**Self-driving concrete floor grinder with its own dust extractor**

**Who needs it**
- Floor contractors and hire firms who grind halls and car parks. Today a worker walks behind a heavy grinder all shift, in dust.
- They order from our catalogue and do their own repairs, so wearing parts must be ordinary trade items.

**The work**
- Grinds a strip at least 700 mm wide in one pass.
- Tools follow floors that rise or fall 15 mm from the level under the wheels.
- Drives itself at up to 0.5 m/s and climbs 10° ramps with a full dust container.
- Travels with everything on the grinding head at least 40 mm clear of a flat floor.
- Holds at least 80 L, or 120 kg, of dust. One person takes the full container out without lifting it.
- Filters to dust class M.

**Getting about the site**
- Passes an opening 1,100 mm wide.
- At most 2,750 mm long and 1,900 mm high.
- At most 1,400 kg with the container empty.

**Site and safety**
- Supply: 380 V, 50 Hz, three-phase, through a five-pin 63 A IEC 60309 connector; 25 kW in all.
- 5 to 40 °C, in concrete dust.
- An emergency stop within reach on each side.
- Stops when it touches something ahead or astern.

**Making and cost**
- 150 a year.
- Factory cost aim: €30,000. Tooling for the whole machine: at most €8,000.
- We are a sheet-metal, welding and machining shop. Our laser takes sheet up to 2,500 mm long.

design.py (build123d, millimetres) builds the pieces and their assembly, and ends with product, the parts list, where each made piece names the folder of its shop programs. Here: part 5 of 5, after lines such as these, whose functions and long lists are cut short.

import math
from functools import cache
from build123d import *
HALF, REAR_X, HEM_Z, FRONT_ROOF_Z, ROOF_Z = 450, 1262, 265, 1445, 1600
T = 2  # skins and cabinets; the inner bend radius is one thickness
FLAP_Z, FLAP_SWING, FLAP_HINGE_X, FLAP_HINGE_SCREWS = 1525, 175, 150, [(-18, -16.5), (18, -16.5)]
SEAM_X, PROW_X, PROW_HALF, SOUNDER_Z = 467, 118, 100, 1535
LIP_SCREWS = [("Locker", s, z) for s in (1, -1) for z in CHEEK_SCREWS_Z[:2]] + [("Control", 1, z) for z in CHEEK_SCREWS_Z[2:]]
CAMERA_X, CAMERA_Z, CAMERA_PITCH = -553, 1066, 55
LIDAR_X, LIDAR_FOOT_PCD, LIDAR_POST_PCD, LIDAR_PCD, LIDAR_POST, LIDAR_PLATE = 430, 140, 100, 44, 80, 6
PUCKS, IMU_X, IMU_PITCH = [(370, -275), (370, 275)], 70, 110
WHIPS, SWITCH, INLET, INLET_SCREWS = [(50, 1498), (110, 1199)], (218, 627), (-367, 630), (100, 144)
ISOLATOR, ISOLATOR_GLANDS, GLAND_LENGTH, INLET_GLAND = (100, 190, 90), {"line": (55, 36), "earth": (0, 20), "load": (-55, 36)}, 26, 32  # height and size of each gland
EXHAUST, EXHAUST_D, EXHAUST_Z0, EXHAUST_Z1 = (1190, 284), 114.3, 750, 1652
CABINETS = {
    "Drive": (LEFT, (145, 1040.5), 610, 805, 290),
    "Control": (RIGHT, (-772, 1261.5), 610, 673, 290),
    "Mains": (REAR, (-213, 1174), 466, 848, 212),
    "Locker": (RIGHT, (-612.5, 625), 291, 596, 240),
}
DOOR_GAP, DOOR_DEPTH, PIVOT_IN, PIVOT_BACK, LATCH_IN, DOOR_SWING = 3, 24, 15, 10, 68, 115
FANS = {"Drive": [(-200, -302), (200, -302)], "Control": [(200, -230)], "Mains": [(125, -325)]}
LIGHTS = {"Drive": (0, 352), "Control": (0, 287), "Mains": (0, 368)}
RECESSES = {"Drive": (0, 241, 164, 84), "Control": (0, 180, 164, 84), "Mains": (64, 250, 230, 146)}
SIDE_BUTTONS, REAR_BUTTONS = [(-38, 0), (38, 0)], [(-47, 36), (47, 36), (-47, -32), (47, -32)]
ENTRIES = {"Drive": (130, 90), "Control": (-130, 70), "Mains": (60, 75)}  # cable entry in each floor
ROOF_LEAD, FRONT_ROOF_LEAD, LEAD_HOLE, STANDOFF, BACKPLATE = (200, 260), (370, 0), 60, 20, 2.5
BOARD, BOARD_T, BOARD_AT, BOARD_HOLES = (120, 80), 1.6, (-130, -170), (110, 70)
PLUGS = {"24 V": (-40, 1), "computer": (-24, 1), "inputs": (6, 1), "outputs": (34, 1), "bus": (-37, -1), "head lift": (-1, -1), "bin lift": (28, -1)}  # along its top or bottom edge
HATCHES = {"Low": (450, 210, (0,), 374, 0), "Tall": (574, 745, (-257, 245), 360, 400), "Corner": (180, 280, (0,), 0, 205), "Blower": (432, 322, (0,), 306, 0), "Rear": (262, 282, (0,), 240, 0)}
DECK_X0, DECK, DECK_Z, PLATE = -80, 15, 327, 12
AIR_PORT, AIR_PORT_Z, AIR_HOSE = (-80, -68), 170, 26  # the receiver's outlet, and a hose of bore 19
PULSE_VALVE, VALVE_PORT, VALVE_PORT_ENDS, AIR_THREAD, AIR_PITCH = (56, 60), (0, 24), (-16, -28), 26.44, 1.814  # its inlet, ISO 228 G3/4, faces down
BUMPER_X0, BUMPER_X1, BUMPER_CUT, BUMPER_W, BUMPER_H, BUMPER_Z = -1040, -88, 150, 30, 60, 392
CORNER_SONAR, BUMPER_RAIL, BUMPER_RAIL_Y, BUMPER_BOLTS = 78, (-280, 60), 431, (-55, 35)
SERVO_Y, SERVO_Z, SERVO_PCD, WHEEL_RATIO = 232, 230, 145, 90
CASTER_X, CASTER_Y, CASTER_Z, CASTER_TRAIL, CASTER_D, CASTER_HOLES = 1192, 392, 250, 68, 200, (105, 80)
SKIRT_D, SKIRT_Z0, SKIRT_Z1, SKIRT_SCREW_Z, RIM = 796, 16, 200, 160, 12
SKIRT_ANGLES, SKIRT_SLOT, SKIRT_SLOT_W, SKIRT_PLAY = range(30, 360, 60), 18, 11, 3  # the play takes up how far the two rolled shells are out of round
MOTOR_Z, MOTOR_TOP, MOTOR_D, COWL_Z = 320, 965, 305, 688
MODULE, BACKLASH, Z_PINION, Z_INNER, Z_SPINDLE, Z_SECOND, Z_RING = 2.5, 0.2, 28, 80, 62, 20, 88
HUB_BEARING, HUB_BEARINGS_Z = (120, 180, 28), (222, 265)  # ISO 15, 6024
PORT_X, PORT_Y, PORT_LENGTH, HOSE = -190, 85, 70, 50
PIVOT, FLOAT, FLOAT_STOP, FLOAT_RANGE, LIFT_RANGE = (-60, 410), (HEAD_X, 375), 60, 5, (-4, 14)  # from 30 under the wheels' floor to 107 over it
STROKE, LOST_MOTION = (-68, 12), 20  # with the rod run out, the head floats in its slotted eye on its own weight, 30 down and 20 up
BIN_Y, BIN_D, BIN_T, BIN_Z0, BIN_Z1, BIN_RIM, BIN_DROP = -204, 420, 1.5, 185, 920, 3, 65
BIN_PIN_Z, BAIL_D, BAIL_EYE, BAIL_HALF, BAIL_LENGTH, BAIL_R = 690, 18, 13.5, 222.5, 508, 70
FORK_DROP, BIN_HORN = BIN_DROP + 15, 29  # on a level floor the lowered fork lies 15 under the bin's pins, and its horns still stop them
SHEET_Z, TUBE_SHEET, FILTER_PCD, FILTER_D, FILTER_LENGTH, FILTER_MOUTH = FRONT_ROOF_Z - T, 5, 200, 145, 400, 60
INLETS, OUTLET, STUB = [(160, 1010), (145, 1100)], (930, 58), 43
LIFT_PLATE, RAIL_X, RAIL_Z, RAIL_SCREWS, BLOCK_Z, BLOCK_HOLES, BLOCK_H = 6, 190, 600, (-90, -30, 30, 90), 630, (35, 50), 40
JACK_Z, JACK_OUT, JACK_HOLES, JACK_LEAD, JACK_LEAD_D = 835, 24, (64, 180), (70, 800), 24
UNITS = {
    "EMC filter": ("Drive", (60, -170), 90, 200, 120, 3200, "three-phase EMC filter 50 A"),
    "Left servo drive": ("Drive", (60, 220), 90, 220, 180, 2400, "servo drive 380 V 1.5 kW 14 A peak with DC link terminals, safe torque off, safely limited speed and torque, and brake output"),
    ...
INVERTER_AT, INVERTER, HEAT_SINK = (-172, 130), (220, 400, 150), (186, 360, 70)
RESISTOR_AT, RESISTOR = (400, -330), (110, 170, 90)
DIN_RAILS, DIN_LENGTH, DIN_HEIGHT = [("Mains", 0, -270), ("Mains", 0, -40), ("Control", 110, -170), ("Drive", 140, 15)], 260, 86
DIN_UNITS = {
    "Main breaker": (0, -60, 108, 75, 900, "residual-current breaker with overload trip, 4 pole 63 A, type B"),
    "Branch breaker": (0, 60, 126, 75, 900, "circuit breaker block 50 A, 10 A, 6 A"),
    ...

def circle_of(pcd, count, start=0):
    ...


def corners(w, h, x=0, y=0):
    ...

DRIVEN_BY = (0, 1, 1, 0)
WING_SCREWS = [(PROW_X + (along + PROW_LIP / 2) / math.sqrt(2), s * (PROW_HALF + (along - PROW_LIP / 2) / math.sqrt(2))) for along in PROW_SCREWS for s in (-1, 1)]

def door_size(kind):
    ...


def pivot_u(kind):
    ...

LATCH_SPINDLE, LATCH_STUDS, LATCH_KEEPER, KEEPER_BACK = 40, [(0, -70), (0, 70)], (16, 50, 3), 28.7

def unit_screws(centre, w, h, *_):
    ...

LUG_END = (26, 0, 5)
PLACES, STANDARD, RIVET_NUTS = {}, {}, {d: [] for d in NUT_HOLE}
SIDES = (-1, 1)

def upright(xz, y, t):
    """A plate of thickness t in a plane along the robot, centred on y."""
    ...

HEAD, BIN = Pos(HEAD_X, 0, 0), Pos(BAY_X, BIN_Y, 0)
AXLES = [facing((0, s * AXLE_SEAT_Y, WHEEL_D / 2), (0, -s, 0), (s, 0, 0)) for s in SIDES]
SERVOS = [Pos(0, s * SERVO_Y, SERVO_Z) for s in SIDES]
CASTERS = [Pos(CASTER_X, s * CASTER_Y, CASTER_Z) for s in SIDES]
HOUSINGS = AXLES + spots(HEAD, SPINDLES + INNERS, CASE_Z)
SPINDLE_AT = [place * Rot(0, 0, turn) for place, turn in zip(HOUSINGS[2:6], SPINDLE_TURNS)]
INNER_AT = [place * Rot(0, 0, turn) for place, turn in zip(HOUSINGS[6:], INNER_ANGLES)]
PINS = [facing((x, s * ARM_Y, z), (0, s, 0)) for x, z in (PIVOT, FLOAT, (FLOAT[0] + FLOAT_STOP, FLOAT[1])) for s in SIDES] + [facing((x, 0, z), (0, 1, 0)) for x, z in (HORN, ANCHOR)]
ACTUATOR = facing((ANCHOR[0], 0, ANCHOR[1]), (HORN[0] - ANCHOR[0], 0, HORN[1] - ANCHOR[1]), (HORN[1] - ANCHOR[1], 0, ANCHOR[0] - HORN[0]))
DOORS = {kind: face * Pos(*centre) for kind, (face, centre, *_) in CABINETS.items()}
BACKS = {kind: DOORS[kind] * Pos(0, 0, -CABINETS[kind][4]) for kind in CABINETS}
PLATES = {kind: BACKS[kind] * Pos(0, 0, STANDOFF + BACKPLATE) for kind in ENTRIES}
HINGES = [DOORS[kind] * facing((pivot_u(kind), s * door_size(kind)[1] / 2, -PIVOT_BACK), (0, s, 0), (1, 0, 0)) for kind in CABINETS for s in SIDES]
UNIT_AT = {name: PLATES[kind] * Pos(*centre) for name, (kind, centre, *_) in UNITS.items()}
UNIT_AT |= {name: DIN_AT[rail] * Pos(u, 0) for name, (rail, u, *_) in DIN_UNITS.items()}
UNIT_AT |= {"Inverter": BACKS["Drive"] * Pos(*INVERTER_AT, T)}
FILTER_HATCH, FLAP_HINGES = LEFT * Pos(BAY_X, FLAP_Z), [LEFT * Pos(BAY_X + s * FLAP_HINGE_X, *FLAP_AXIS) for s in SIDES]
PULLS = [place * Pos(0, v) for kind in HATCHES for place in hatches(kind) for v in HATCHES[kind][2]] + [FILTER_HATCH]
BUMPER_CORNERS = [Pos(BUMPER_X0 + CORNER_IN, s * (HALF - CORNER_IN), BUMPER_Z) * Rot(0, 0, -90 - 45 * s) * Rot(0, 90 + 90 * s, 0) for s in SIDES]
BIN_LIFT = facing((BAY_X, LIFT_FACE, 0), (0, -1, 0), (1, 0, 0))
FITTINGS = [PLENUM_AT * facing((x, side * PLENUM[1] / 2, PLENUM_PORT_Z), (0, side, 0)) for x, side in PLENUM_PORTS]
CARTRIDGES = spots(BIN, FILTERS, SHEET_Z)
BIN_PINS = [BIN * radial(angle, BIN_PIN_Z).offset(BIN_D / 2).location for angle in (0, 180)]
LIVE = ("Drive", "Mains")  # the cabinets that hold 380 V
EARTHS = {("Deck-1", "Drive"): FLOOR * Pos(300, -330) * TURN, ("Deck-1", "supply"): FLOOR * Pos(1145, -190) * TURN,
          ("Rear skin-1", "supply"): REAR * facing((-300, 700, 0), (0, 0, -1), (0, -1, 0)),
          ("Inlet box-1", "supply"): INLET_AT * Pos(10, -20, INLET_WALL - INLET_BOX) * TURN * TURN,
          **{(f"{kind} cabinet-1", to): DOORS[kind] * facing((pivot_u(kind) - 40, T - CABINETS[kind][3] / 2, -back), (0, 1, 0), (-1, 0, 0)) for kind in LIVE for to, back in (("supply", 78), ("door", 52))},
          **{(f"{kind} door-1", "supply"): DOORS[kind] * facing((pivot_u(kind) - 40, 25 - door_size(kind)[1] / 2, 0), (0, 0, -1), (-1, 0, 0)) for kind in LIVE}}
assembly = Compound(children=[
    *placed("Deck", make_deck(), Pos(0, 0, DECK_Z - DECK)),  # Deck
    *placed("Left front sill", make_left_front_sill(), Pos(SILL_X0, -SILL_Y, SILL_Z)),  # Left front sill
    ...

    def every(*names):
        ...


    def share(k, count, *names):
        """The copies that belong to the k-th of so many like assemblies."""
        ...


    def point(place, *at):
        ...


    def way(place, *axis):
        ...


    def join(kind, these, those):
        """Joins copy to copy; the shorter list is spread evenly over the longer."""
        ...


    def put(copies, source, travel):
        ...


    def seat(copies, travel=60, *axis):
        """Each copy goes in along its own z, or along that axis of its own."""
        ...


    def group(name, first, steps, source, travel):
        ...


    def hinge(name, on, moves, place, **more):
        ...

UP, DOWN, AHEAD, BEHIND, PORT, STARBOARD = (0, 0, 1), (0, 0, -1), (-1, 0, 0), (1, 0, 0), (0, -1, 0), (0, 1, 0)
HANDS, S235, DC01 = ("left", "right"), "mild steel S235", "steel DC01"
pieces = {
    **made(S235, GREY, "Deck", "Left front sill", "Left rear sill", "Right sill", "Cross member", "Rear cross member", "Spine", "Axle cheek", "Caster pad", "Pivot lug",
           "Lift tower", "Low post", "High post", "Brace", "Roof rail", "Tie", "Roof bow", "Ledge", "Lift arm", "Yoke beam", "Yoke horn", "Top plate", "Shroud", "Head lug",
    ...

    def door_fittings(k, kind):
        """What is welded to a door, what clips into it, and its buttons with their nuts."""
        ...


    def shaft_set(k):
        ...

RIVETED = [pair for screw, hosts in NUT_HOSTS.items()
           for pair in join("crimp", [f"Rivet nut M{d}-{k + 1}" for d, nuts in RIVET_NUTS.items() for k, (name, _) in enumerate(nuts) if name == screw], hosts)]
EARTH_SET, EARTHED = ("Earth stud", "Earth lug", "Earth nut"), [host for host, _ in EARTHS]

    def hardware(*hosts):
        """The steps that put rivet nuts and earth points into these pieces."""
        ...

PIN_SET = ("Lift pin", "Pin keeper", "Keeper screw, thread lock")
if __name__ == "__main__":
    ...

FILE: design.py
    bodies = {
        "frame": ["Deck-1"],
        **{f"{hand} wheel": share(k, 2, "Stub axle", "Axle key", "Reducer output", "Drive wheel", "Hub cap", "Wheel screw") + shaft_set(k) for k, hand in enumerate(HANDS)},
        **{f"{hand} servo rotor": share(k, 2, "Servo rotor", "Reducer input") for k, hand in enumerate(HANDS)},
        **{f"{hand} caster": share(k, 2, "Caster fork") for k, hand in enumerate(HANDS)},
        **{f"{hand} caster wheel": share(k, 2, "Caster wheel") for k, hand in enumerate(HANDS)},
        "yoke": every("Lift arm", "Yoke beam", "Yoke horn", "Arm bush", "Arm washer") + share(6, 8, *PIN_SET),
        "actuator": every("Lift actuator"),
        "rod": every("Lift rod"),
        "head": every("Top plate", "Shroud", "Head lug", "Dust port", "Skirt seal", "Skirt spacer", "Skirt screw", "Motor hub", "Hub screw", "Grinding motor",
                      "Motor cowl", "Fan gland", "Motor bolt", "Ring gear", "Ring screw", "Hub bearing inner ring", "Hub spacer", "Hub felt", "Blanking plug") + [copy for k in range(2, 6) for copy in share(k, 8, *PIN_SET)],
        "skirt": every("Skirt", "Skirt rim", "Skirt brush"),
        "rotor": every("Motor rotor", "Motor pinion", "Pinion washer", "Pinion screw, thread lock"),
        "carrier": every("Gear case", "Carrier lid", "Carrier hub", "Carrier hub screw", "Lid screw", "Hub bearing outer ring", "Housing screw", "Shaft cap")
        + every("Case seal", "Filler plug", "Drain plug") + every("Bearing housing")[2:] + every("Bearing outer ring")[4:] + every("Bearing circlip")[2:] + every("Lip seal")[2:],
        **{f"inner gear {k + 1}": share(k, 2, "Inner shaft", "Inner gear", "Gear key") + shaft_set(k + 6) for k in range(2)},
        **{f"disc {k + 1}": share(k, 4, "Spindle", "Spindle gear", "Spindle key", "Rubber coupler", "Coupler screw", "Tool plate", "Tool plate screw", "Diamond shoe", "Shoe pin", "Shoe magnet")
           + shaft_set(k + 2) for k in range(4)},
        "bin fork": every("Bin fork back", "Bin fork arm", "Bin fork lug", "Guide block", "Guide block screw", "Bin actuator rod", "Rod screw, thread lock"),
        "bin": every("Bin trolley", "Bin shell", "Bin boss", "Bin stiffener", "Bin pin", "Bin grip", "Trolley grip", "Bin caster", "Bin caster screw") + ["Rim ring-1"],
        **{f"bin wheel {k + 1}": share(k, 4, "Bin caster wheel") for k in range(4)},
        "bail": every("Bin bail"),
        "filter hatch": every("Filter hatch", "Moving hinge leaf") + share(len(PULLS) - 1, len(PULLS), "Pull", "Pull screw"),
        **{f"{kind.lower()} door": every(f"{kind} door") + share(k, 4, "Hinge bush", "Hinge pin", "Door latch", "Latch stud", "Latch nut") + sum(door_fittings(k, kind), []) for k, kind in enumerate(CABINETS)},
        **{f"{kind.lower()} latch": share(k, 4, "Latch cam") for k, kind in enumerate(CABINETS)},
    }

    for copies in bodies.values():
        copies += [copy for step in hardware(*copies) for copy in step["put"]]

    FRAMED = {"Left front skin-1": ["Low hatch frame-1", "Bay strip-1"], "Right front skin-1": ["Low hatch frame-2", "Tall hatch frame-1"],
              "Left rear skin-1": ["Corner hatch frame-1", "Bay strip-2"], "Right rear skin-1": ["Blower hatch frame-1"], "Rear skin-1": ["Rear hatch frame-1"]}
    joins = [
        # MIG fillets
        *join("weld", "Deck-1", every("Left front sill", "Left rear sill", "Right sill", "Cross member", "Rear cross member", "Spine", "Axle cheek", "Pivot lug", "Lift tower", "Low post", "High post", "Brace")),
        *join("weld", "Right sill-1", every("Cross member", "Rear cross member") + ["Caster pad-2"]),
        *join("weld", "Left front sill-1", ["Cross member-1", "Cross member-2"]),
        *join("weld", "Left rear sill-1", ["Cross member-3", "Rear cross member-1", "Caster pad-1"]),
        *join("weld", "Rear cross member-1", every("Caster pad")),
        *join("weld", "Spine-1", ["Cross member-2", "Cross member-3"]),
        *join("weld", "Cross member-1", every("Axle cheek")),
        *join("weld", every("Brace"), every("Low post")[:2]),
        *join("weld", every("Roof rail") * 2, every("Low post")[:4]),
        *join("weld", every("Roof rail"), ["Tie-1", "High post-2"]),
        *join("weld", every("Tie")[:2], every("High post")),
        *join("weld", "Tie-2", "Low post-5"),
        *join("weld", every("Roof bow"), every("High post")),
        *join("weld", every("Roof bow"), every("Tie")[2:] * 2),
        *join("weld", every("Ledge"), every("Tie")[:2]),
        *join("weld", every("Bumper side") * 2, every("Bumper rail", "Bumper corner")),
        *join("weld", "Bumper front-1", every("Bumper corner")),
        *join("weld", "Yoke beam-1", every("Lift arm", "Yoke horn")),
        *join("weld", "Top plate-1", every("Shroud", "Head lug", "Dust port")),
        *join("weld", "Bin fork back-1", every("Bin fork arm", "Bin fork lug")),
        # TIG seams and stitches
        *join("weld", "Skirt-1", "Skirt rim-1"),
        *join("weld", "Bin shell-1", every("Bin trolley", "Bin boss", "Bin stiffener", "Bin grip") + ["Rim ring-1"]),
        *join("weld", every("Bin stiffener"), every("Bin boss")),
        *join("weld", "Bin trolley-1", "Trolley grip-1"),
        *join("weld", "Filter shell-1", ["Tube sheet-1", "Rim ring-2", "Hose stub-1", "Hose stub-2", *every("Centring finger", "Inlet baffle")]),
        *join("weld", "Tube sheet-1", ["Hose stub-3", *every("Filter collar")]),
        *join("weld", "Rim ring-2", "Rim band-1"),
        *join("weld", "Blow pipe-1", "Blow pipe plug-1"),
        *join("weld", "Inlet box-1", every("Inlet foot", "Inlet cap")),
        *join("weld", "Filter hatch-1", every("Moving hinge leaf")),
        *join("weld", [f"{kind} cabinet-1" for kind in CABINETS], every("Hinge plate")),
        *join("weld", [f"{kind} door-1" for kind in CABINETS], every("Hinge bush")),
        *join("weld", [f"{kind} door-1" for kind in RECESSES], every("Side recess", "Rear recess")),
        *[pair for skin, frames in FRAMED.items() for pair in join("weld", skin, frames)],
        *join("weld", [f"{kind} cabinet-1" for kind in CABINETS], every("Latch keeper")),
        *join("weld", every("Earth stud"), EARTHED),  # stud welded and masked before the coat, not at their steps
        *RIVETED,
        *join("press", [f"{kind} door-1" for kind in CABINETS], every("Latch stud")),
        *join("snap", every("Bearing housing"), every("Bearing circlip")),
        *join("press", every("Stub axle", "Spindle", "Inner shaft"), every("Bearing inner ring")),
        *join("press", every("Bearing housing"), every("Lip seal", "Shaft cap")),
        *join("press", "Carrier hub-1", every("Hub bearing outer ring")),
        *join("press", "Motor hub-1", every("Hub bearing inner ring")),
        *join("press", every("Lift arm") * 2, every("Arm bush")),
        *join("press", every("Tool plate"), every("Shoe pin")),
        *join("glue", every("Tool plate"), every("Shoe magnet")),
        *join("magnet", every("Shoe magnet"), every("Diamond shoe")),
        *join("press", "Left rear skin-1", every("Skin stud")),
        *join("press", every("Bumper side"), every("Bumper plug")),
        *join("press", every("Hinge bush"), every("Hinge pin")),
        *join("press", every("Servo rotor"), every("Reducer input")),  # keyed, and gripped by the reducer's clamping hub
        *join("press", [f"{kind} cabinet-1" for kind in PLATES], every("Cabinet standoff")),
        *join("press", "Control backplate-1", every("Board standoff")),
        *[pair for k, kind in enumerate(RECESSES) for pair in join("snap", f"{kind} door-1", door_fittings(k, kind)[1])],
        *join("snap", [f"{kind} cabinet-1" for kind in ENTRIES], every("Cable entry")),
        *[[f"{name}-1", f"DIN rail-{unit[0] + 1}", "snap"] for name, unit in DIN_UNITS.items()],
        *join("snap", every("Grommet", "Lift plate grommet", "Inlet gland"), every("Control cabinet", "Control backplate", "Front roof", "Bin lift plate", "Inlet foot")),
        *join("snap", ["Sounder-1", "Blanking plug-1"], ["Prow-1", "Top plate-1"]),
        *join("press", "Suction hose-1", ["Hose stub-3", "Blower-1"]),  # pushed on and held by its clips
        *join("crimp", "Blow pipe-1", "Pulse valve-1"),  # by the outlet's cutting ring
        *join("clamp", every("Hose clip"), "Suction hose-1"),
        *[[f"{kind} door seal-1", f"{kind} cabinet-1", "glue"] for kind in CABINETS],
        *join("glue", "Front safety edge-1", every("Bumper front", "Bumper side")),
        *join("glue", ["Skirt brush-1", "Skirt seal-1", "Bin gasket-1", "Hub felt-1"], ["Skirt rim-1", "Shroud-1", "Rim ring-2", "Motor hub-1"]),
    ]

    joints = [
        *[hinge(f"{hand} wheel", "frame", f"{hand} wheel", AXLES[k], axis=STARBOARD) for k, hand in enumerate(HANDS)],
        *[hinge(f"{hand} servo", "frame", f"{hand} servo rotor", SERVOS[k]) for k, hand in enumerate(HANDS)],
        *[hinge(f"{hand} caster swivel", "frame", f"{hand} caster", CASTERS[k]) for k, hand in enumerate(HANDS)],
        *[hinge(f"{hand} caster wheel", f"{hand} caster", f"{hand} caster wheel", PLACES["Caster wheel"][k], axis=STARBOARD) for k, hand in enumerate(HANDS)],
        hinge("head lift", "frame", "yoke", upright(PIVOT, 0, 0), axis=STARBOARD, range=LIFT_RANGE),
        hinge("actuator swing", "frame", "actuator", PINS[7]),
        {"name": "actuator stroke", "type": "slide", "on": "actuator", "moves": "rod", "at": point(ACTUATOR, 0, 0, 300), "axis": way(ACTUATOR), "range": STROKE},
        hinge("head float", "yoke", "head", upright(FLOAT, 0, 0), axis=STARBOARD, range=[-FLOAT_RANGE, FLOAT_RANGE], holds_by="load", after={"head lift": LIFT_RANGE[1]}),
        {"name": "skirt float", "type": "slide", "on": "head", "moves": "skirt", "at": point(HEAD, 0, 0, SKIRT_SCREW_Z), "axis": UP, "range": [0, SKIRT_SLOT], "holds_by": "load"},
        hinge("grinding motor", "head", "rotor", HEAD * Pos(0, 0, MOTOR_Z)),
        hinge("carrier", "head", "carrier", HEAD * Pos(0, 0, HUB_BEARINGS_Z[1])),
        *[hinge(f"inner gear {k + 1}", "carrier", f"inner gear {k + 1}", place) for k, place in enumerate(INNER_AT)],
        *[hinge(f"disc {k + 1}", "carrier", f"disc {k + 1}", place) for k, place in enumerate(SPINDLE_AT)],
        {"name": "bin lift", "type": "slide", "on": "frame", "moves": "bin fork", "at": point(BIN_LIFT, 0, BLOCK_Z, JACK_OUT), "axis": UP, "range": [-FORK_DROP, 0]},  # the last 15 down the fork goes alone: the bin stands on the floor
        {"name": "bin out", "type": "slide", "on": "bin fork", "moves": "bin", "at": point(BIN, 0, 0, BIN_PIN_Z), "axis": PORT, "range": [0, 600], "comes_out": True, "loose": True,
         "after": {"bin lift": -BIN_DROP}},
        *[hinge(f"bin wheel {k + 1}", "bin", f"bin wheel {k + 1}", place) for k, place in enumerate(PLACES["Bin caster wheel"])],  # their forks swivel too
        hinge("bail", "bin", "bail", BIN_PINS[1], range=[0, 140], holds_by="hand"),
        hinge("filter hatch", "frame", "filter hatch", FLAP_HINGES[0], axis=BEHIND, range=[0, FLAP_SWING], holds_by=["Fixed hinge leaf-1", "Moving hinge leaf-1"]),
        # With the bin drawn half out, the drive door meets it at 105 degrees.
        *[hinge(f"{kind.lower()} door", "frame", f"{kind.lower()} door", HINGES[2 * k + 1], range=[0, DOOR_SWING], after={f"{kind.lower()} latch": 90}) for k, kind in enumerate(CABINETS)],
        *[hinge(f"{kind.lower()} latch", f"{kind.lower()} door", f"{kind.lower()} latch", PLACES["Latch cam"][k], range=[0, 90], holds_by=[f"Door latch-{k + 1}", f"Latch cam-{k + 1}"])
          for k, kind in enumerate(CABINETS)],
    ]

    # The second gears roll round the fixed ring gear: at 1460 rpm the carrier runs back at 126, and the discs on it forward at 716.
    ROLL = Z_PINION * Z_SECOND / (Z_INNER * Z_RING)
    couples = [
        *[{"follows": f"{hand} servo", "drive": f"{hand} wheel", "ratio": WHEEL_RATIO * SIDES[k], "between": share(k, 2, "Reducer input", "Reducer output"), "unit": True} for k, hand in enumerate(HANDS)],
        *[{"follows": f"inner gear {k}", "drive": "grinding motor", "ratio": -Z_PINION / Z_INNER / (1 - ROLL), "between": [f"Inner gear-{k}", "Motor pinion-1"], "planet": True} for k in (1, 2)],
        {"follows": "carrier", "drive": "inner gear 1", "ratio": Z_SECOND / Z_RING, "between": ["Ring gear-1", "Inner shaft-1"], "planet": True},
        *[{"follows": f"disc {k + 1}", "drive": f"inner gear {n + 1}", "ratio": -Z_INNER / Z_SPINDLE, "between": [f"Spindle gear-{k + 1}", f"Inner gear-{n + 1}"]} for k, n in enumerate(DRIVEN_BY)],
    ]

    # Every screw of the head, the wheel drives and the casters goes in with medium thread locker
    # Each shaft is pressed in with the far inner ring on an anvil, and the carrier by its lower inner ring: the spacers keep the force off the balls.
    def housing_steps(k):
        out, back = way(HOUSINGS[k], *DOWN), way(HOUSINGS[k])
        steps = put(share(2 * k, 16, "Bearing outer ring", "Bearing inner ring"), out, 60) + put(f"Bearing circlip-{k + 1}", out, 40) + put(f"Bearing spacer-{k + 1}", back, 60)
        steps += put(share(2 * k + 1, 16, "Bearing outer ring", "Bearing inner ring"), back, 30) + (put(f"Lip seal-{k + 1}", out, 30) if k < 6 else [])
        return group(f"housing {k + 1}", f"Bearing housing-{k + 1}", steps, out, 150)

    def cabinet_steps(k, kind):
        out, inward = way(DOORS[kind]), way(DOORS[kind], *DOWN)
        welded, clipped, buttons, nuts = door_fittings(k, kind)
        leaf = seat(share(k, 4, "Hinge bush"), 20, *DOWN) + seat(welded, 60, *DOWN) + seat(share(k, 4, "Latch stud"), 20, *DOWN) + hardware(f"{kind} door-1")
        leaf += seat(clipped + buttons, 80) + seat(nuts)
        leaf += put(share(k, 4, "Door latch", "Latch cam"), inward, 100) + seat(share(k, 4, "Latch nut"), 80)
        steps = seat(share(k, 4, "Latch keeper"), 20, *AHEAD) + seat(share(k, 4, "Hinge plate"), 20) + hardware(f"{kind} cabinet-1")
        if kind == "Drive":
            steps += seat(every("Inverter"), 380) + seat(every("Inverter screw"), 300)
        if kind in PLATES:
            owners = [unit[0] for unit in UNITS.values() for _ in unit_screws(*unit[1:])]
            rails = [n for n, rail in enumerate(DIN_RAILS) if rail[0] == kind]
            fitted = seat(every("Board standoff"), 20, *DOWN) + seat(every("IO board")) + seat(every("Board screw")) if kind == "Control" else []
            if kind == "Control":
                steps += seat(["Grommet-1"], 20, *DOWN)
                fitted += seat(["Grommet-2"], 20)
            fitted += seat([f"DIN rail-{n + 1}" for n in rails]) + seat([copy for n in rails for copy in share(n, len(DIN_RAILS), "DIN rail screw")])
            fitted += seat([f"{name}-1" for name, unit in UNITS.items() if unit[0] == kind]) + seat([copy for copy, owner in zip(every("Unit screw"), owners) if owner == kind], 220)
            fitted += seat([f"{name}-1" for name, unit in DIN_UNITS.items() if unit[0] in rails], 120)
            steps += seat(share(k, 3, "Cabinet standoff"), 30, *DOWN) + seat(share(k, 3, "Cable entry"))
            steps += group(f"{kind} backplate", f"{kind} backplate-1", hardware(f"{kind} backplate-1") + fitted, out, 300) + seat(share(k, 3, "Backplate screw"), 300)
        steps += put(f"{kind} door seal-1", out, 40) + group(f"{kind} door", f"{kind} door-1", leaf, out, 100)[:1]
        # The door is hooked behind the keeper by its cam, swung in, and pinned.
        swing = {"at": point(PLACES["Latch keeper"][k], LATCH_KEEPER[0], 0, 0), "axis": way(DOORS[kind], *PORT),
                 "angle": math.degrees(math.asin(DOOR_DEPTH / (door_size(kind)[0] - LATCH_KEEPER[0])))}
        steps += [{"put": [f"@{kind} door"], "turn": swing, "path": [way(DOORS[kind], LATCH_KEEPER[0], 0, 0), way(DOORS[kind], 0, 0, 100)]}] + seat(share(k, 4, "Hinge pin"), 20)
        return group(f"{kind} cabinet", f"{kind} cabinet-1", steps, out, 320)

    def skin_steps(skin, out, fittings=()):
        inward = [-v for v in out]
        return group(skin[:-2], skin, put(FRAMED[skin], inward, 300) + hardware(skin, *FRAMED[skin]) + list(fittings), out, 300)

    carrier_steps = [
        *[step for k in range(2, 8) for step in housing_steps(k)],  # flanges and screws are bedded in oil-proof sealant
        *seat(every("Housing screw"), 100),
        *put(every("Spindle"), DOWN, 130),
        *seat(every("Spindle key"), 10, *BEHIND),
        *put(every("Spindle gear"), UP, 90),
        *[step for k in (1, 2) for step in group(f"inner shaft {k}", f"Inner shaft-{k}", seat([f"Gear key-{k}"], 20, *BEHIND) + put(f"Inner gear-{k}", DOWN, 110), UP, 150)],
        *seat(every("End washer")[2:]),
        *seat(every("End screw, thread lock")[2:], 80),
        *put(every("Shaft cap"), DOWN, 40),
        *put("Case seal-1", UP, 20),
        *seat(every("Drain plug")),
    ]
    lid_steps = [
        *put("Carrier hub-1", UP, 30),
        *seat(every("Carrier hub screw", "Filler plug"), 70),
        *put(share(0, 2, "Hub bearing outer ring", "Hub bearing inner ring"), DOWN, 40),
        *put("Hub spacer-1", UP, 60),
        *put(share(1, 2, "Hub bearing outer ring", "Hub bearing inner ring"), UP, 40),
    ]
    head_steps = [
        *put("Shroud-1", DOWN, 30),
        *put(every("Head lug", "Dust port"), UP, 30),
        *hardware("Shroud-1"),
        *put("Motor hub-1", UP, 200),
        *seat(every("Hub screw"), 220),
        *put("Hub felt-1", DOWN, 220),
        *group("lid", "Carrier lid-1", lid_steps, DOWN, 200),
        *put("Ring gear-1", DOWN, 140),
        *seat(every("Ring screw"), 150),
        *group("carrier", "Gear case-1", carrier_steps, DOWN, 150),
        *seat(every("Lid screw"), 200),
        *group("motor", every("Grinding motor", "Motor cowl", "Motor rotor"), put("Motor pinion-1", DOWN, 130) + seat(every("Pinion washer")) + seat(every("Pinion screw, thread lock"), 100), UP, 260),
        *[{"put": [copy], "path": [(0, 0, 38), (x, y, 0)]} for copy, (x, y) in zip(every("Motor bolt"), circle_of(120, 4, 45))],
        *put(every("Rubber coupler"), DOWN, 30),
        *seat(every("Coupler screw")),
        *[step for k in range(4) for step in group(f"tool {k + 1}", f"Tool plate-{k + 1}", seat(share(k, 4, "Shoe pin", "Shoe magnet"), 20), DOWN, 30)],
        *seat(every("Tool plate screw")),
        *put(every("Diamond shoe"), DOWN, 20),
        *seat(every("Blanking plug", "Fan gland"), 30),
        {"put": ["Skirt seal-1"], "from": UP, "travel": 900},  # the strip is wrapped round the shroud
        *group("skirt", "Skirt-1", put("Skirt rim-1", DOWN, 30) + put("Skirt brush-1", DOWN, 20), DOWN, 220),
        *seat(every("Skirt spacer"), 40),
        *seat(every("Skirt screw"), 40),
        *group("yoke", "Yoke beam-1", put(every("Yoke horn"), UP, 70) + put("Lift arm-1", PORT, 30) + put("Lift arm-2", STARBOARD, 30) + seat(every("Arm bush"), 30) + seat(every("Arm washer"), 30), UP, 700),
        *[step for name in PIN_SET for step in seat(every(name)[2:6])],
    ]
    bumper_steps = [
        *put(every("Bumper corner"), UP, 80),
        *put(every("Bumper side"), UP, 80),
        *put(every("Bumper rail"), DOWN, 20),
        *hardware(*every("Bumper front", "Bumper corner")),
        *put(every("Bumper plug"), BEHIND, 20),
        *put("Front safety edge-1", DOWN, 50),
    ]
    plenum_steps = [
        *seat(every("Pulse valve", "Pressure switch", "Relief valve"), 30),
        *seat(every("Panel nut")[8:], 20),
        *group("blow pipe", "Blow pipe-1", seat(["Blow pipe plug-1"], 20, *DOWN), DOWN, 80)[:1],
        {"put": ["@blow pipe"], "path": [(0, -25, 0), (0, 0, -80)]},
    ]
    filter_steps = [
        *put(every("Filter collar"), DOWN, 30),
        *put(["Filter shell-1", "Hose stub-3"], DOWN, 30),
        *put("Inlet baffle-1", DOWN, 250),
        *seat(every("Hose stub")[:2], 30),
        *put(every("Centring finger"), DOWN, 100),
        *put("Rim ring-2", DOWN, 60),
        *put("Rim band-1", DOWN, 60),
        *put("Bin gasket-1", DOWN, 60),
        *put(every("Filter cartridge"), DOWN, 580),
        *put("Plenum gasket-1", UP, 20),
        *group("plenum", "Plenum-1", plenum_steps, UP, 30),
    ]
    bin_steps = [
        *put("Bin shell-1", UP, 20),
        *put("Rim ring-1", UP, 20),
        *seat(every("Bin boss"), 30),
        *seat(every("Bin stiffener"), 30),
        *put(every("Bin grip", "Trolley grip"), PORT, 40),
        *[step for k in range(4) for step in put(share(k, 4, "Bin caster", "Bin caster wheel"), DOWN, 130)],
        *seat(every("Bin caster screw"), 30),
        *put("Bin bail-1", PORT, 300),
        *seat(every("Bin pin"), 40),
    ]

    bin_lift_steps = [
        *put(every("Guide rail"), PORT, 30),
        *seat(every("Guide rail screw")),
        *put(every("Guide block"), UP, 400),
        *put(every("Bin actuator", "Bin actuator rod"), PORT, 60),
        *seat(every("Bin actuator screw")),
        *group("bin fork", "Bin fork back-1", put(every("Bin fork arm"), PORT, 20) + put("Bin fork lug-1", STARBOARD, 20), PORT, 60),
        *seat(every("Guide block screw", "Rod screw, thread lock"), 30),
    ]
    rear_steps = [
        *group("inlet", "Inlet box-1", put("Inlet foot-1", AHEAD, 20) + hardware("Inlet box-1") + put("Inlet cap-1", BEHIND, 20)
               + seat(every("Inlet gland", "Power inlet"), 90) + seat(every("Inlet screw"), 100), BEHIND, 50),
        *seat(every("Inlet foot screw"), 160),
        *seat(every("Main switch", "Rear antenna")),
        *seat(every("Isolator"), 30, *DOWN),
        *seat(every("Isolator screw"), 40),
        *seat(every("Antenna nut")[2:], 30),
    ]
    flap_steps = [
        *group("flap", "Filter hatch-1", [step for k in range(2) for step in put(share(k, 2, "Fixed hinge leaf", "Moving hinge leaf"), STARBOARD, 20)], STARBOARD, 20),
        *seat(every("Hinge leaf screw"), 20),
    ]
    lidar_steps = [
        *put(every("Lidar", "Lidar window"), UP, 20),
        *seat(every("Lidar screw")[:3] + every("Lidar post"), 90),
        *put("Lidar cap-1", UP, 20),
        *seat(every("Lidar screw")[3:], 20),
    ]
    roof_steps = [
        *group("prow", "Prow-1", hardware("Prow-1"), DOWN, 20),
        *seat(every("High roof screw")[-len(WING_SCREWS):], 20),
        *hardware("High roof-1"),
        *seat(every("Sounder", "Roof antenna", "Roof cover")),
        *seat(every("Antenna nut")[:2] + every("Roof cover screw"), 30),
        *group("lidar", "Lidar foot-1", lidar_steps, UP, 30),
        *seat(every("Lidar foot screw"), 110),
    ]
    order = [  # each weldment is coated between its last weld and its first fitting
        {"put": ["Deck-1"]},
        *put(every("Left front sill", "Left rear sill", "Right sill"), DOWN, 20),
        *put(every("Cross member", "Rear cross member"), DOWN, 70),
        *put(every("Spine", "Axle cheek", "Caster pad"), DOWN, 70),
        *put(every("Pivot lug", "Lift tower", "Low post", "High post"), UP, 20),
        *put(every("Brace"), AHEAD, 200),
        *put(every("Tie")[:2], UP, 180),
        *put(every("Roof rail", "Ledge"), UP, 180),
        *put(every("Roof bow"), UP, 20),
        *put(every("Tie")[2:], UP, 60),
        *hardware(*every("Deck", "Left front sill", "Left rear sill", "Right sill", "Cross member", "Rear cross member", "High post", "Roof bow", "Tie")),
        *housing_steps(0),
        *housing_steps(1),
        *seat(every("Stub axle"), 300, *DOWN),
        *seat(every("Axle key"), 30, *BEHIND),
        *[step for k in range(2) for step in put(share(k, 2, "Wheel reducer", "Reducer output", "Reducer input"), way(AXLES[k]), 170)],
        *seat(every("Reducer screw") + every("End washer")[:2], 130),
        *seat(every("End screw, thread lock")[:2]),
        *seat(every("Drive wheel"), 120, *DOWN),
        *seat(every("Hub cap"), 50, *DOWN),
        *seat(every("Wheel screw")),
        *[step for k in range(2) for step in put(share(k, 2, "Caster plate", "Caster fork", "Caster wheel"), DOWN, 280)],
        *put("Antistatic strap-1", DOWN, 280),
        *seat(every("Strap screw"), 25),
        *[{"put": [copy], "path": [(0, 0, -22), (0, math.copysign(90, y), 0)]} for copy, (_, y) in zip(every("Caster screw"), corners(*CASTER_HOLES) * 2)],
        *group("head", "Top plate-1", head_steps, AHEAD, 200),
        *put(every("Lift actuator", "Lift rod"), way(ACTUATOR, *BEHIND), 80),
        *[step for name in PIN_SET for step in seat(every(name)[:2] + every(name)[6:])],
        *[step for k in range(2) for step in put(share(k, 2, "Wheel servo", "Servo rotor"), UP, 1500)],
        *seat(every("Servo screw"), 250),
        *group("bumper", "Bumper front-1", bumper_steps, AHEAD, 1000),
        *seat(every("Bumper bolt")),
        *put("Bin lift plate-1", BEHIND, 820),
        *seat(every("Lift plate screw"), 25),
        *bin_lift_steps,
        *put("Braking resistor-1", PORT, 250),
        *seat(every("Resistor screw"), 100),
        *[step for k, kind in enumerate(CABINETS) for step in cabinet_steps(k, kind)],
        *seat(every("Cabinet screw", "Locker screw"), 55),
        *seat(every("Lift plate grommet"), 20),
        *put(every("Blower", "Compressor"), STARBOARD, 350),
        *seat(every("Foot screw"), 25),
        *put(every("Bay wall"), PORT, 600),
        *seat(every("Bay wall screw"), 20),
        *hardware(*every("Bay wall")),
        *group("filter housing", "Tube sheet-1", filter_steps, PORT, 650),
        *seat(every("Plenum screw"), 180),
        {"put": ["Suction hose-1"], "in_place": "threaded"},
        {"put": every("Hose clip"), "in_place": "opened"},
        *skin_steps("Rear skin-1", BEHIND, rear_steps),
        *skin_steps("Left front skin-1", PORT, seat(["Left camera-1"]) + seat(every("Camera screw")[:2])),
        *skin_steps("Right front skin-1", STARBOARD, seat(["Right camera-1"]) + seat(every("Camera screw")[2:])),
        *skin_steps("Left rear skin-1", PORT, seat(every("Skin stud"), 20, *DOWN) + seat(every("Skin spacer")[:2], 20)),
        *skin_steps("Right rear skin-1", STARBOARD),
        *seat(every("Sill screw", "Corner screw", "Sonar")),
        *seat(every("Bay strip screw", "Cheek screw", "Skin nut"), 20),
        *[{"put": [copy for copy, (_, wall, _) in zip(every("Skin lip screw"), LIP_SCREWS) if wall == s], "path": [(-100 * s, 0, 0), (0, 0, 30 * s), (0, 100, 0)]} for s in SIDES],  # through the open hatches
        *seat(every("Skin spacer")[2:], 20),
        *put(every("Bin guide"), PORT, 260),
        *seat(every("Bin guide screw", "Guide lip screw"), 20),
        *put(every("Guard bracket"), STARBOARD, 300),
        *hardware(*every("Guard bracket")),
        *seat(every("Guard bracket screw")),
        *put("Exhaust guard-1", STARBOARD, 300),
        *seat(every("Guard screw")),
        *group("exhaust", "Exhaust pipe-1", hardware("Exhaust pipe-1"), UP, 1000),
        *seat(every("Exhaust screw", "Sonar screw"), 140),
        *seat(every("Hatch catch")),
        *seat(every("Catch screw")),
        *group("bay panel", "Bay panel-1", flap_steps, PORT, 30),
        *seat(every(*[f"{kind} hatch" for kind in HATCHES]), 30),
        *hardware(*every("Filter hatch", *[f"{kind} hatch" for kind in HATCHES])),
        *seat(every("Bay panel screw", "Hatch screw", "Pull"), 25),
        *seat(every("Pull screw"), 20),
        *put(every("Rear safety edge", "Rear edge rail"), BEHIND, 400),
        *seat(every("Edge rail screw"), 30),
        *put("Hood-1", UP, 600),
        *group("front roof", "Front roof-1", put(["Inertial unit-1", "Grommet-3"], UP, 20) + seat(every("Inertial unit screw"), 20), UP, 200),
        *seat(every("Hood screw", "Front roof screw"), 30),
        *group("high roof", "High roof-1", roof_steps, UP, 220),
        *seat(every("High roof screw")[:-len(WING_SCREWS)], 120),
        *seat(every("Exhaust stay")),
        *seat(every("Stay screw"), 30),
        *group("bin", "Bin trolley-1", bin_steps, PORT, 600)[:1],
        {"put": ["@bin"], "path": [(0, 0, -BIN_DROP), (0, -600, 0)], "aside": {copy: (0, 0, -FORK_DROP) for copy in bodies["bin fork"]}},
    ]

    def lead(d, *route, finish="black rubber"):
        """A cable along these corners, each rounded; a body's name among them holds for the corners after it."""
        body, stops = "frame", []
        for item in route:
            if isinstance(item, str):
                body = item
            else:
                stops.append((body, Vector(*item)))
        legs = [b - a for (_, a), (_, b) in zip(stops, stops[1:])]
        marks = [(*stops[0], legs[0])]
        for (body, corner), before, after in zip(stops[1:], legs, legs[1:]):
            short = 3.2 * d * math.tan(math.radians(before.get_angle(after) / 2))
            marks += [(body, corner - before.normalized() * short, before), (body, corner + after.normalized() * short, after)]
        marks.append((*stops[-1], legs[-1]))
        return {"d": d, "finish": finish, "through": [[body, [round(v, 1) for v in at], [round(v, 3) for v in leg.normalized()]] for body, at, leg in marks]}

    def terminal(name, u, end, out=18):
        """A terminal on a unit's top (1) or bottom (-1), so far along it and out from its base."""
        high = DIN_HEIGHT if name in DIN_UNITS else UNITS[name][3] if name in UNITS else INVERTER[1]
        return point(UNIT_AT[name], u, end * high / 2, out)

    def plug(name, du=0):
        u, end = PLUGS[name]
        return point(PLACES["IO board"][0], u + du, end * (BOARD[1] / 2 - 4), 7)

    def link(d, a, b, z, **look):
        """A wire from one terminal to another, across at this height."""
        return lead(d, a, (*a[:2], z), (*b[:2], z), b, **look)

    def into(end, z):
        return [(*end[:2], z), end]

    def downward(start, k):
        """From a terminal in the control cabinet down through its floor, in the k-th place of the trunk."""
        x, z = 852 + 10 * k, 890 - 10 * k
        return [start, (*start[:2], 1020), (x, 208, 965), (x, 208, z)]

    def forward(start, k):
        """On from there behind the locker, and in between the posts."""
        *route, (x, y, z) = downward(start, k)
        return [*route, (x, y, z), (790, TRUNK_Y, z), (CROSSING_X, TRUNK_Y, z), (CROSSING_X, 90, z)]

    def rearward(start, k):
        *route, (x, y, z) = downward(start, k)
        return [*route, (x, y, z), (1075, y, z), (1075, 110, z)]

    def to_drive_cabinet(start, k, lane):
        route, x, y, z = forward(start, k), 374 - 10 * lane, -136 + 12 * lane, 608 - 10 * lane
        return [*route, (480, 30, route[-1][2]), (480, y, route[-1][2]), (480, y, z), (480, -228, z), (x, -228, z), (x, -228, 900)]

    def to_control_cabinet(lane):
        """From the mains door's hinge down through that cabinet's floor, and up through the control cabinet's."""
        x0, x1, y, x2 = 1128 + 14 * lane, 1078 - 16 * lane, 234 + 16 * lane, 838 - 20 * lane
        return [(x0, -58, 1100), (x0, -58, 716), (x1, 20, 724), (x1, y, 775), (x2, y, 775), (x2, y, 990)]

    def from_roof_lead(du, dv, start):
        """From a unit in the control cabinet through its back wall into the prow."""
        x, _, z = point(BACKS["Control"], ROOF_LEAD[0] + du, ROOF_LEAD[1] + dv, 0)
        return [start, (*start[:2], z), (x, start[1], z), (x, 103 + du / 2, z), (450, 103 + du / 2, z)]

    def door_leads(kind, buttons_to, lamp_to, finish="black rubber"):
        """The door's two harnesses, one for its buttons and one for its light and fans; each loops over the hinge."""
        body, at = f"{kind.lower()} door", lambda *p: point(DOORS[kind], *p)
        (lu, lv), (ru, rv) = LIGHTS[kind], RECESSES[kind][:2]
        knots = at(ru + 110, rv, -88), at(ru + 110, rv - 16, -88)
        loop = lambda edge: [at(edge, rv - 50, -45), at(edge, rv - 110, -45), "frame", at(edge, rv - 200, -70)]
        return [*[lead(4, body, at(ru + u, rv + v, -68), at(ru + u, rv + v, -88), knots[0], finish=finish) for u, v in (REAR_BUTTONS if kind == "Mains" else SIDE_BUTTONS)],
                lead(7, body, knots[0], *loop(pivot_u(kind) - 22), *buttons_to, finish=finish),
                lead(4, body, at(lu, lv, -2), at(lu, lv, -88), knots[1]),
                *[lead(4, body, at(u, v, -42), at(u, v, -58), at(ru + 150, rv - 110, -58), knots[1]) for u, v in FANS[kind]],
                lead(6, body, knots[1], *loop(pivot_u(kind) - 32), *lamp_to)]

    def lug(host, to="supply"):
        return point(EARTHS[host, to], *LUG_END)

    def out_of_mains(start, z):
        """From under a unit on the mains cabinet's upper rail, in front of the breakers and down through the floor to this height."""
        x, y, _ = start
        return [start, (x, y, 1040), (1156, y, 985), (1156, y, 850), (1145, y, 790), (1145, y, z)]

    def to_computer(start, k):
        x, z = 852 + 10 * k, 704 + 8 * k
        return [*out_of_mains(start, z), (1090, -40, z), (1090, 280, z), (x, 280, z), (x, 280, 830), (x, 250, 880), (x, 250, 1020), *into(terminal("Navigation computer", -60 - 10 * k, -1, 54), 1220)]

    TRUNK_Y, CROSSING_X, GREY_HOSE, EARTH, YELLOW = 183, 445, "#4a4b4d plastic", "#8fbf20 plastic", "yellow plastic"
    GLANDS = {name: point(PLACES["Isolator"][0], -ISOLATOR[0] / 2 - GLAND_LENGTH, v, -ISOLATOR[2] / 2) for name, (v, _) in ISOLATOR_GLANDS.items()}
    EARTH_WAYS = [terminal("Earth terminal block", u, -1) for u in (-15, -5, 5, 15)]
    # Supply rails:
    #   380 V 50 Hz 45 A: power inlet, isolator (the main switch) in its closed box, main breaker 63 A, branch breaker (5 x 10 mm2).
    #   380 V 50 A from the branch breaker: safety contactor, EMC filter.
    #     Inverter, 28 A: grinding motor with its thermistor (screened, 4 x 6 mm2 and a pair); braking resistor.
    #     Fan breaker, set to 0.5 A: the grinding motor's fan, at 50 Hz whatever the motor's speed (4 x 1 mm2).
    #   540 V DC 7 A from the inverter's link, 780 V in braking (2 x 10 mm2): servo breaker, twice 10 A for 800 V DC; servo drives.
    #     Wheel servos with encoder and brake, 5 A each and 14 A peak (hybrid cables). What they give back downhill goes into the braking resistor.
    #   380 V 10 A from the branch breaker: blower through its starter, phase monitor, power supply; 230 V 6 A: compressor.
    #     The starter's coil has its 24 V through the safety contactor, the phase monitor and a relay of the computer, in series.
    #   24 V 20 A from the power supply to the terminal block, 19.3 A in all: computer and sensors 3.3 A, router, safety relay and coils 1.2 A, I/O board 1 A, fans 0.8 A;
    #     through the drive terminal block, the wheel brakes 2 A (switched by the servo drives);
    #     through the lift contactor, the lift actuator 7 A and the bin actuator 4 A (2 x 2.5 and 2 x 1.5 mm2, drivers built in).
    #   I/O board: up, down and potentiometer of both lifts, the spring pack's sensor, the safety relay's state, pressure switch, pulse valve;
    #     light bars and sounder through the terminal block; RS-485 to inverter, servo drives, sonars and inertial unit.
    #   Computer: lidar, cameras, router with its antennas; the rear door's two buttons, mode selector and bin selector (raise, lower; held to run);
    #     the phase monitor and the blower's overload contact. It grinds only while the blower runs, and stops the blower to lower the bin.
    #   Earth, 10 mm2: from the inlet to its box, and unswitched through the isolator's box to the earth terminal block; from there to mains cabinet, rear skin and deck;
    #     from the deck to the drive cabinet, and from both cabinets to their doors. Motors and braking resistor have it through their cables.
    #   Stop circuit (yellow): both stop buttons and both safety edges, each on its own cable, to the safety relay; the blue buttons reset it.
    #     At once it drops the lift contactor and has inverter and servo drives brake (the head stands in 0.4 s).
    #     After 1 s it takes their torque off and drops the safety contactor, and the wheel brakes fall in.
    cables = [
        lead(21, (1313, *INLET), (1152, *INLET), (1215, -60, GLANDS["line"][2]), GLANDS["line"]),  # inlet to isolator
        lead(21, GLANDS["load"], (1215, -60, GLANDS["load"][2]), *into(terminal("Main breaker", 33, -1, 35.5), GLANDS["load"][2])),  # on to the main breaker
        lead(6, (1320, -345, 650), (1288, -345, 650), (1288, -419, 650), lug("Inlet box-1"), finish=EARTH),  # from the inlet's earth terminal
        lead(6, *out_of_mains(EARTH_WAYS[2], GLANDS["earth"][2]), (1215, -20, GLANDS["earth"][2]), GLANDS["earth"], finish=EARTH),  # the supply's earth
        lead(6, *out_of_mains(EARTH_WAYS[0], 340), lug("Deck-1"), finish=EARTH),
        lead(6, *out_of_mains(EARTH_WAYS[1], 606), (1250, -300, 606), lug("Rear skin-1"), finish=EARTH),
        lead(6, *out_of_mains(EARTH_WAYS[3], 0)[:4], (1182, -110, 770), lug("Mains cabinet-1"), finish=EARTH),
        lead(6, lug("Deck-1", "Drive"), (300, -262, 340), (300, -262, 675), (325, -370, 675), lug("Drive cabinet-1"), finish=EARTH),
        *[lead(5, f"{kind.lower()} door", lug(f"{kind} door-1"), point(EARTHS[f"{kind} door-1", "supply"], 110, 0, 12), "frame",
               point(EARTHS[f"{kind} cabinet-1", "door"], 120, 0, 22), lug(f"{kind} cabinet-1", "door"), finish=EARTH) for kind in LIVE],
        link(4, terminal("Safety contactor", 43, 1, 50), terminal("Phase monitor", 5, 1, 50), 1215),  # the starter's coil circuit
        link(4, terminal("Phase monitor", -5, 1, 50), terminal("Blower starter", 0, 1, 50), 1200),
        lead(5, *to_computer(terminal("Blower starter", 20, -1, 60), 0)),  # the coil's return, and the overload contact
        lead(5, *to_computer(terminal("Phase monitor", 0, -1, 60), 1)),  # its second contact
        link(16, terminal("Main breaker", -40, 1, 43), terminal("Branch breaker", -50, 1, 43), 1002),
        lead(16, *into(terminal("Branch breaker", -50, 1), 985)[::-1], *into(terminal("Safety contactor", 0, -1), 1055)),
        *[lead(8, (1100, y, 947), (1100, y, 1091)) for y in (-185, -147)],  # starter, phase monitor
        lead(8, (1100, -96, 947), (1100, -96, 975), (1100, -84, 1020), (1100, -84, 1250), (1100, -120, 1320), (1100, -120, 1372)),  # power supply
        lead(20, (1158, -240, 1091), (1158, -240, 850), (1140, -240, 790), (1140, -240, 662), (1075, -60, 662), (1075, TRUNK_Y, 662), (CROSSING_X, TRUNK_Y + 8, 662),
             (CROSSING_X, -245, 560), (215, -245, 560), (215, -245, 771)),  # contactor to EMC filter
        lead(16, (160, -275, 900), *into(terminal("Inverter", 90, -1, 115), 900)),  # EMC filter to inverter
        link(16, terminal("Inverter", 70, -1, 55.5), terminal("Servo breaker", 25, -1, 35), 735),  # DC link
        lead(9, terminal("Servo breaker", -37, 1, 35), terminal("Left servo drive", 23, -1, 35)),
        lead(9, terminal("Servo breaker", 35, 1, 35), terminal("Right servo drive", -25, -1, 35)),
        lead(9, *into(terminal("Inverter", 0, -1, 66), 690)[::-1], (285, -226, 690), (285, -226, 500), *into((380, -260, DECK_Z + RESISTOR[2] - 18), 470)),  # braking resistor
        lead(18, *into(terminal("Inverter", 47, -1, 115), 720)[::-1], (184, -262, 720), (184, -262, 530), (-20, -262, 530), "head", (-330, -250, 470), (-702, -175, 495), (-702, -102, 495)),  # grinding motor
        lead(7, terminal("EMC filter", -18, 1, 35), terminal("Fan breaker", 0, -1, 35)),
        lead(7, *into(terminal("Fan breaker", 14, 1, 35), 1126)[::-1], (201, -322, 1126), (201, -322, 740), (203, -272, 690), (203, -272, 552), (-20, -285, 552),
             "head", (-330, -255, 492), (-560, -205, 510), (-640, -170, 620), (-695, -125, 816), point(PLACES["Fan gland"][0], 0, 0, 22)),  # its fan
        lead(12, *into(terminal("Left servo drive", 35, -1, 145), 740)[::-1], (258, -268, 670), (258, -268, 388), (150, -240, 388), (81, -240, 388), finish="orange plastic"),  # left servo
        lead(12, *into(terminal("Right servo drive", 10, -1, 88), 520)[::-1], (145, -190, 540), (145, 150, 540), (128, 212, 520), (128, 212, 388), (81, 212, 388), finish="orange plastic"),  # right servo
        lead(10, (1142, -185, 1091), (1156, -185, 980), (1156, -185, 850), (1140, -185, 790), (1140, -185, 690), (1075, -60, 690), (1075, TRUNK_Y, 690), (930, 300, 690), (930, 300, 617)),  # blower
        lead(8, (1100, -130, 861), (1100, -130, 706), (1058, -60, 706), (1058, TRUNK_Y, 706), (420, TRUNK_Y, 706), (350, 300, 706), (350, 300, 632)),  # compressor
        lead(9, (1112, -103, 1372), (1112, -70, 1290), (1112, -70, 705), (1088, 40, 735), (1088, 225, 760), (825, 225, 760), (825, 225, 975), *into(terminal("Terminal block", 20, -1), 975)),  # 24 V
        lead(6, (1160, -300, 1091), (1160, -300, 1020), (1160, -85, 1020), (1140, -85, 800), (1140, -85, 705), (1068, 0, 735), (1068, 240, 745), (808, 240, 745), (808, 240, 1000),
             *into(terminal("Safety relay", 20, -1, 60), 1000), finish=YELLOW),  # the safety contactor's coils and mirror contacts
        link(7, terminal("Terminal block", -50, 1), terminal("Lift contactor", -16, 1), 1160),
        link(5, terminal("Terminal block", -42, 1), terminal("Safety relay", 24, 1), 1172),
        link(5, terminal("Terminal block", -34, 1), plug("24 V"), 1184),
        link(5, terminal("Terminal block", -26, 1), plug("outputs", 4), 1196),
        link(5, terminal("Terminal block", -18, 1), terminal("Router", 22, -1), 1240),
        lead(6, (600, 198, 1134), (600, 198, 1282)),  # 24 V to the computer
        link(4, terminal("Safety relay", 16, 1, 45), terminal("Lift contactor", 8, 1, 45), 1160, finish=YELLOW),  # its coils and mirror contacts
        link(4, terminal("Safety relay", -24, 1), plug("inputs", 3), 1160),
        link(5, terminal("Navigation computer", -108, -1, 35), plug("computer"), 1215),
        lead(5, (842, 215, 1370), (887, 215, 1370)),  # computer to router
        lead(6, *to_drive_cabinet(plug("bus", 6), 0, 1), *into(terminal("Drive terminal block", 10, -1), 970)),  # drive bus
        lead(7, *to_drive_cabinet(terminal("Safety relay", -8, -1), 10, 2), *into(terminal("Drive terminal block", -5, -1), 970), finish=YELLOW),  # quick stop and safe torque off
        lead(8, *to_drive_cabinet(terminal("Terminal block", -45, -1), -1, 3), *into(terminal("Drive terminal block", -20, -1), 970)),  # 24 V for brakes, fans and light
        lead(8, terminal("Drive terminal block", -1, 1), terminal("Right servo drive", 39, -1)),  # these three, from drive to drive
        link(8, terminal("Right servo drive", 0, 1, 120), terminal("Left servo drive", 20, 1, 120), 1402),
        link(8, terminal("Left servo drive", -20, 1, 120), terminal("Inverter", 85, 1, 135), 1402),
        *[lead(d, *forward(start, k), (400, y, 900), (230, y + 2, 960), "actuator", point(ACTUATOR, u - 26, y + 15, 30), point(ACTUATOR, u, y + 25, 80), point(ACTUATOR, u, 44, 80))
          for d, start, k, y, u in ((8, terminal("Lift contactor", 10, -1), 8, 60, 86), (6, plug("head lift"), 1, 52, 66))],  # lift actuator: power, signals
        *[lead(d, *downward(start, k), (x, 165, 850), (x, 165, JACK_LEAD[1]), (x, y, JACK_LEAD[1]), (781, y, JACK_LEAD[1]))
          for d, start, k, x, y in ((7, terminal("Lift contactor", -10, -1), 5, 833, 82), (5, plug("bin lift"), 2, 824, 92))],  # bin actuator: power, signals
        lead(6, *forward(plug("bus", 2), 3)[:-1], (CROSSING_X, 412, 860), (CROSSING_X, 412, 372), (0, 412, 372), (-45, 435, BUMPER_Z), (-884, 435, BUMPER_Z), point(BUMPER_CORNERS[1], CORNER_SONAR + 10, 0, 0)),  # bumper sonars
        *[lead(4, point(bar, CORNER_SONAR - 10, 0, 0), (-1025, s * 294, BUMPER_Z), (-1025, s * 10, BUMPER_Z)) for s, bar in zip(SIDES, BUMPER_CORNERS)],
        lead(5, *forward(terminal("Safety relay", 24, -1), 4)[:-1], (456, 400, 850), (456, 400, 354), (-320, 400, 354), (-320, 430, 354), finish=YELLOW),  # front safety edge
        lead(4, *downward(plug("bus", -2), 9), (775, 300, 790), (775, 438, 560), (775, 438, 372), (820, 438, 372)),  # right sonar
        lead(4, *rearward(plug("bus", -6), 6), (1075, 110, 370), (1075, -360, 370), (1085, -438, 370), (1064, -438, 370)),  # left sonar
        lead(4, *rearward(terminal("Safety relay", 8, -1), 7), (1085, 110, 345), (1200, 131, 345), (1272, 131, 345), (1270, 131, 272), finish=YELLOW),  # rear safety edge
        lead(6, *from_roof_lead(0, 0, (620, 215, 1461)), (400, 60, 1515), (LIDAR_X, 0, 1540), (LIDAR_X, 0, ROOF_Z + LIDAR_PLATE)),  # lidar
        *[lead(3, *from_roof_lead(6 * s, 12, (930 + 10 * s, 205 - 4 * s, 1441)), (x, y, 1546), (x, y, ROOF_Z - 14)) for s, (x, y) in zip(SIDES, PUCKS)],  # roof antennas
        lead(4, terminal("Terminal block", 38, 1), (545, 200, 1200), *from_roof_lead(12, 0, (530, 200, 1400)), (200, 0, SOUNDER_Z), (PROW_X + T, 0, SOUNDER_Z)),  # sounder
        lead(4, *from_roof_lead(-12, 0, (640, 225, 1461)), (370, 0, 1500), (370, 0, 1415), (IMU_X, 0, 1415), (IMU_X, 0, FRONT_ROOF_Z)),  # inertial unit
        *[lead(5, *from_roof_lead(6 * s, -12, (680 + 15 * s, 240 + 5 * s, 1461)), (370, 20 * s, 1490), (370, 20 * s, 1380), (-195, 20 * s, 1380), (-215, 425 * s, 1360),
               (-500, 425 * s, 1150), (-500, 358 * s, CAMERA_Z - 54), (CAMERA_X + 10, 358 * s, CAMERA_Z - 54)) for s in SIDES],  # cameras
        *[lead(4, start, (start[0], 275, 1240), (start[0], 275, z), (x, 275, z), *last) for start, x, z, last in
          ((plug("inputs", -3), 582, 1503, [(582, 112, 1503), (609, 100, 1549), (609, -365, 1549), (609, -365, 1516)]),  # pressure switch
           (plug("outputs", -6), 594, 1526, [(594, 150, 1526), (630, 150, 1526), (655, 136, 1506)]))],  # pulse valve
        *[lead(3, (x, 203, 1302), (x, 215, z0), (1200, 150, z0), (1200, y, 1000), (1200, y, z), (REAR_X - 14, y, z)) for x, z0, (y, z) in zip((975, 987), (880, 890), WHIPS)],  # rear antennas
        *door_leads("Drive", to_drive_cabinet(terminal("Safety relay", -24, -1), 11, 0)[::-1], [(400, -300, 1070), (405, -215, 1150), *into(terminal("Drive terminal block", 15, 1), 1125)], YELLOW),
        *door_leads("Control", [(520, 255, 1200), *into(terminal("Safety relay", 0, 1, 75), 1200)], [(530, 240, 1180), *into(terminal("Terminal block", 24, 1), 1180)], YELLOW),
        *door_leads("Mains", [*to_control_cabinet(0), *into(terminal("Navigation computer", -88, -1, 54), 1200)], [*to_control_cabinet(1), *into(terminal("Terminal block", -20, -1), 990)]),
        # Compressed air for cleaning the filters, and the two suction hoses from the shroud; their tails, cuffs and clips are left off
        # The receiver is the pulse valve's header tank: a pulse of 0.1 s blows 75 L/s through the three nozzles, and takes it from 6 bar to 4.5.
        lead(AIR_HOSE, *into(point(PLACES["Compressor"][0], *AIR_PORT, AIR_PORT_Z), 1230)[::-1], (300, 80, 1230), (540, 80, 1230), *into(point(FITTINGS[1], VALVE_PORT_ENDS[0], *VALVE_PORT), 1230), finish="blue plastic"),
        *[lead(HOSE + 4, "head", point(port, PORT_LENGTH, 0, 0), point(port, PORT_LENGTH + 80, 0, 0), "frame", (x, y, 406), (x, y1, z), point(stub, 0, 0, STUB), finish=GREY_HOSE)
          for port, stub, (x, y, y1, z) in zip(PLACES["Dust port"], PLACES["Hose stub"], ((340, -PORT_Y, -52, INLETS[0][1]), (350, PORT_Y, 82, INLETS[1][1])))],
    ]

    product = {
        "name": "autonomous floor grinding robot",
        "yearly": 150,
        "pieces": pieces,
        "bodies": bodies,
        "joins": joins,
        "joints": joints,
        "loops": [{"between": ["rod", "yoke"], "at": point(PINS[6], 0, 0, 0), "axis": STARBOARD}],
        "couples": couples,
        "stops": [
            *[{"joint": "head float", "at": s * FLOAT_RANGE, "between": ["Lift pin-5", "Lift arm-1"]} for s in SIDES],
            *[{"joint": "skirt float", "at": at, "between": ["Skirt-1", "Skirt spacer-1"]} for at in (0, SKIRT_SLOT)],
            {"joint": "bin lift", "at": -FORK_DROP, "between": ["Bin actuator rod-1", "Bin actuator-1"]},
            {"joint": "bin lift", "at": 0, "between": ["Rim ring-1", "Rim band-1"]},  # a full bin and the gasket take 2.3 kN; the cut-off is set to 2.7
            *[{"joint": "filter hatch", "at": at, "between": ["Filter hatch-1", copy]} for at, copy in ((0, "Hatch catch-1"), (FLAP_SWING, "Hinge leaf screw-1"))],
            *[{"joint": f"{kind.lower()} door", "at": 0, "between": [f"{kind} door-1", f"{kind} door seal-1"]} for kind in CABINETS],
            *[{"joint": f"{kind.lower()} door", "at": DOOR_SWING, "between": [f"{kind} door-1", f"{kind} cabinet-1"]} for kind in CABINETS],
        ],
        "drives": [
            # 4.8 N m x 90 x 0.85; 0.5 m/s is 191 degrees a second
            *[{"joint": f"{hand} wheel", "by": share(k, 2, "Wheel servo", "Servo rotor"), "rated": 365, "peak": 730, "speed": 191, "brake": True} for k, hand in enumerate(HANDS)],
            {"joint": "grinding motor", "by": ["Grinding motor-1", "Motor rotor-1"], "rated": 98, "peak": 150, "speed": 8760},
            # 12 kN on a lever of 160; both lifts are held by their self-locking screws, not by a brake
            {"joint": "head lift", "by": ["Lift actuator-1", "Lift rod-1"], "rated": 1920, "peak": 2300, "speed": 1.5, "brake": True},
            {"joint": "bin lift", "by": ["Bin actuator-1", "Bin actuator rod-1"], "rated": 3000, "peak": 3500, "speed": 15, "brake": True},
        ],
        "rolls": {"along": AHEAD, "wheels": [[f"{hand} {wheel}", f"{piece}-{k + 1}"] for wheel, piece in (("wheel", "Drive wheel"), ("caster wheel", "Caster wheel")) for k, hand in enumerate(HANDS)]},
        "tools": [{"on": "Bin trolley-1", "at": point(BIN, 0, 0, BIN_Z0), "payload_kg": 120}],
        "carries": [{"on": ["Bin trolley-1"], "newtons": 1200}],
        "cables": cables,
        "order": order,
        "show": [
            {"move": {"head lift": 12, "head float": -FLOAT_RANGE}, "seconds": 1},
            {"move": {"roll": 300}, "seconds": 1},
            {"move": {"head lift": 0, "head float": 0}, "seconds": 1},
            {"move": {"grinding motor": 4450, "roll": 1100}, "seconds": 3, "steady": True},
            {"move": {"bin lift": -BIN_DROP}, "seconds": 0.7},
            {"move": {"bin out": 450}, "seconds": 1},
        ],
        "spec": {"size": [2450, 930, 1690], "grams": 1250000, "volts": 380, "watts": 25000, "celsius": [5, 40], "rpm": 1460, "flows": [
            {"of": "air", "in": point(CARTRIDGES[0], 0, FILTER_MOUTH / 4, -100), "out": [*EXHAUST, EXHAUST_Z1 - 10], "bore": HOSE - 8},
        ]},
    }
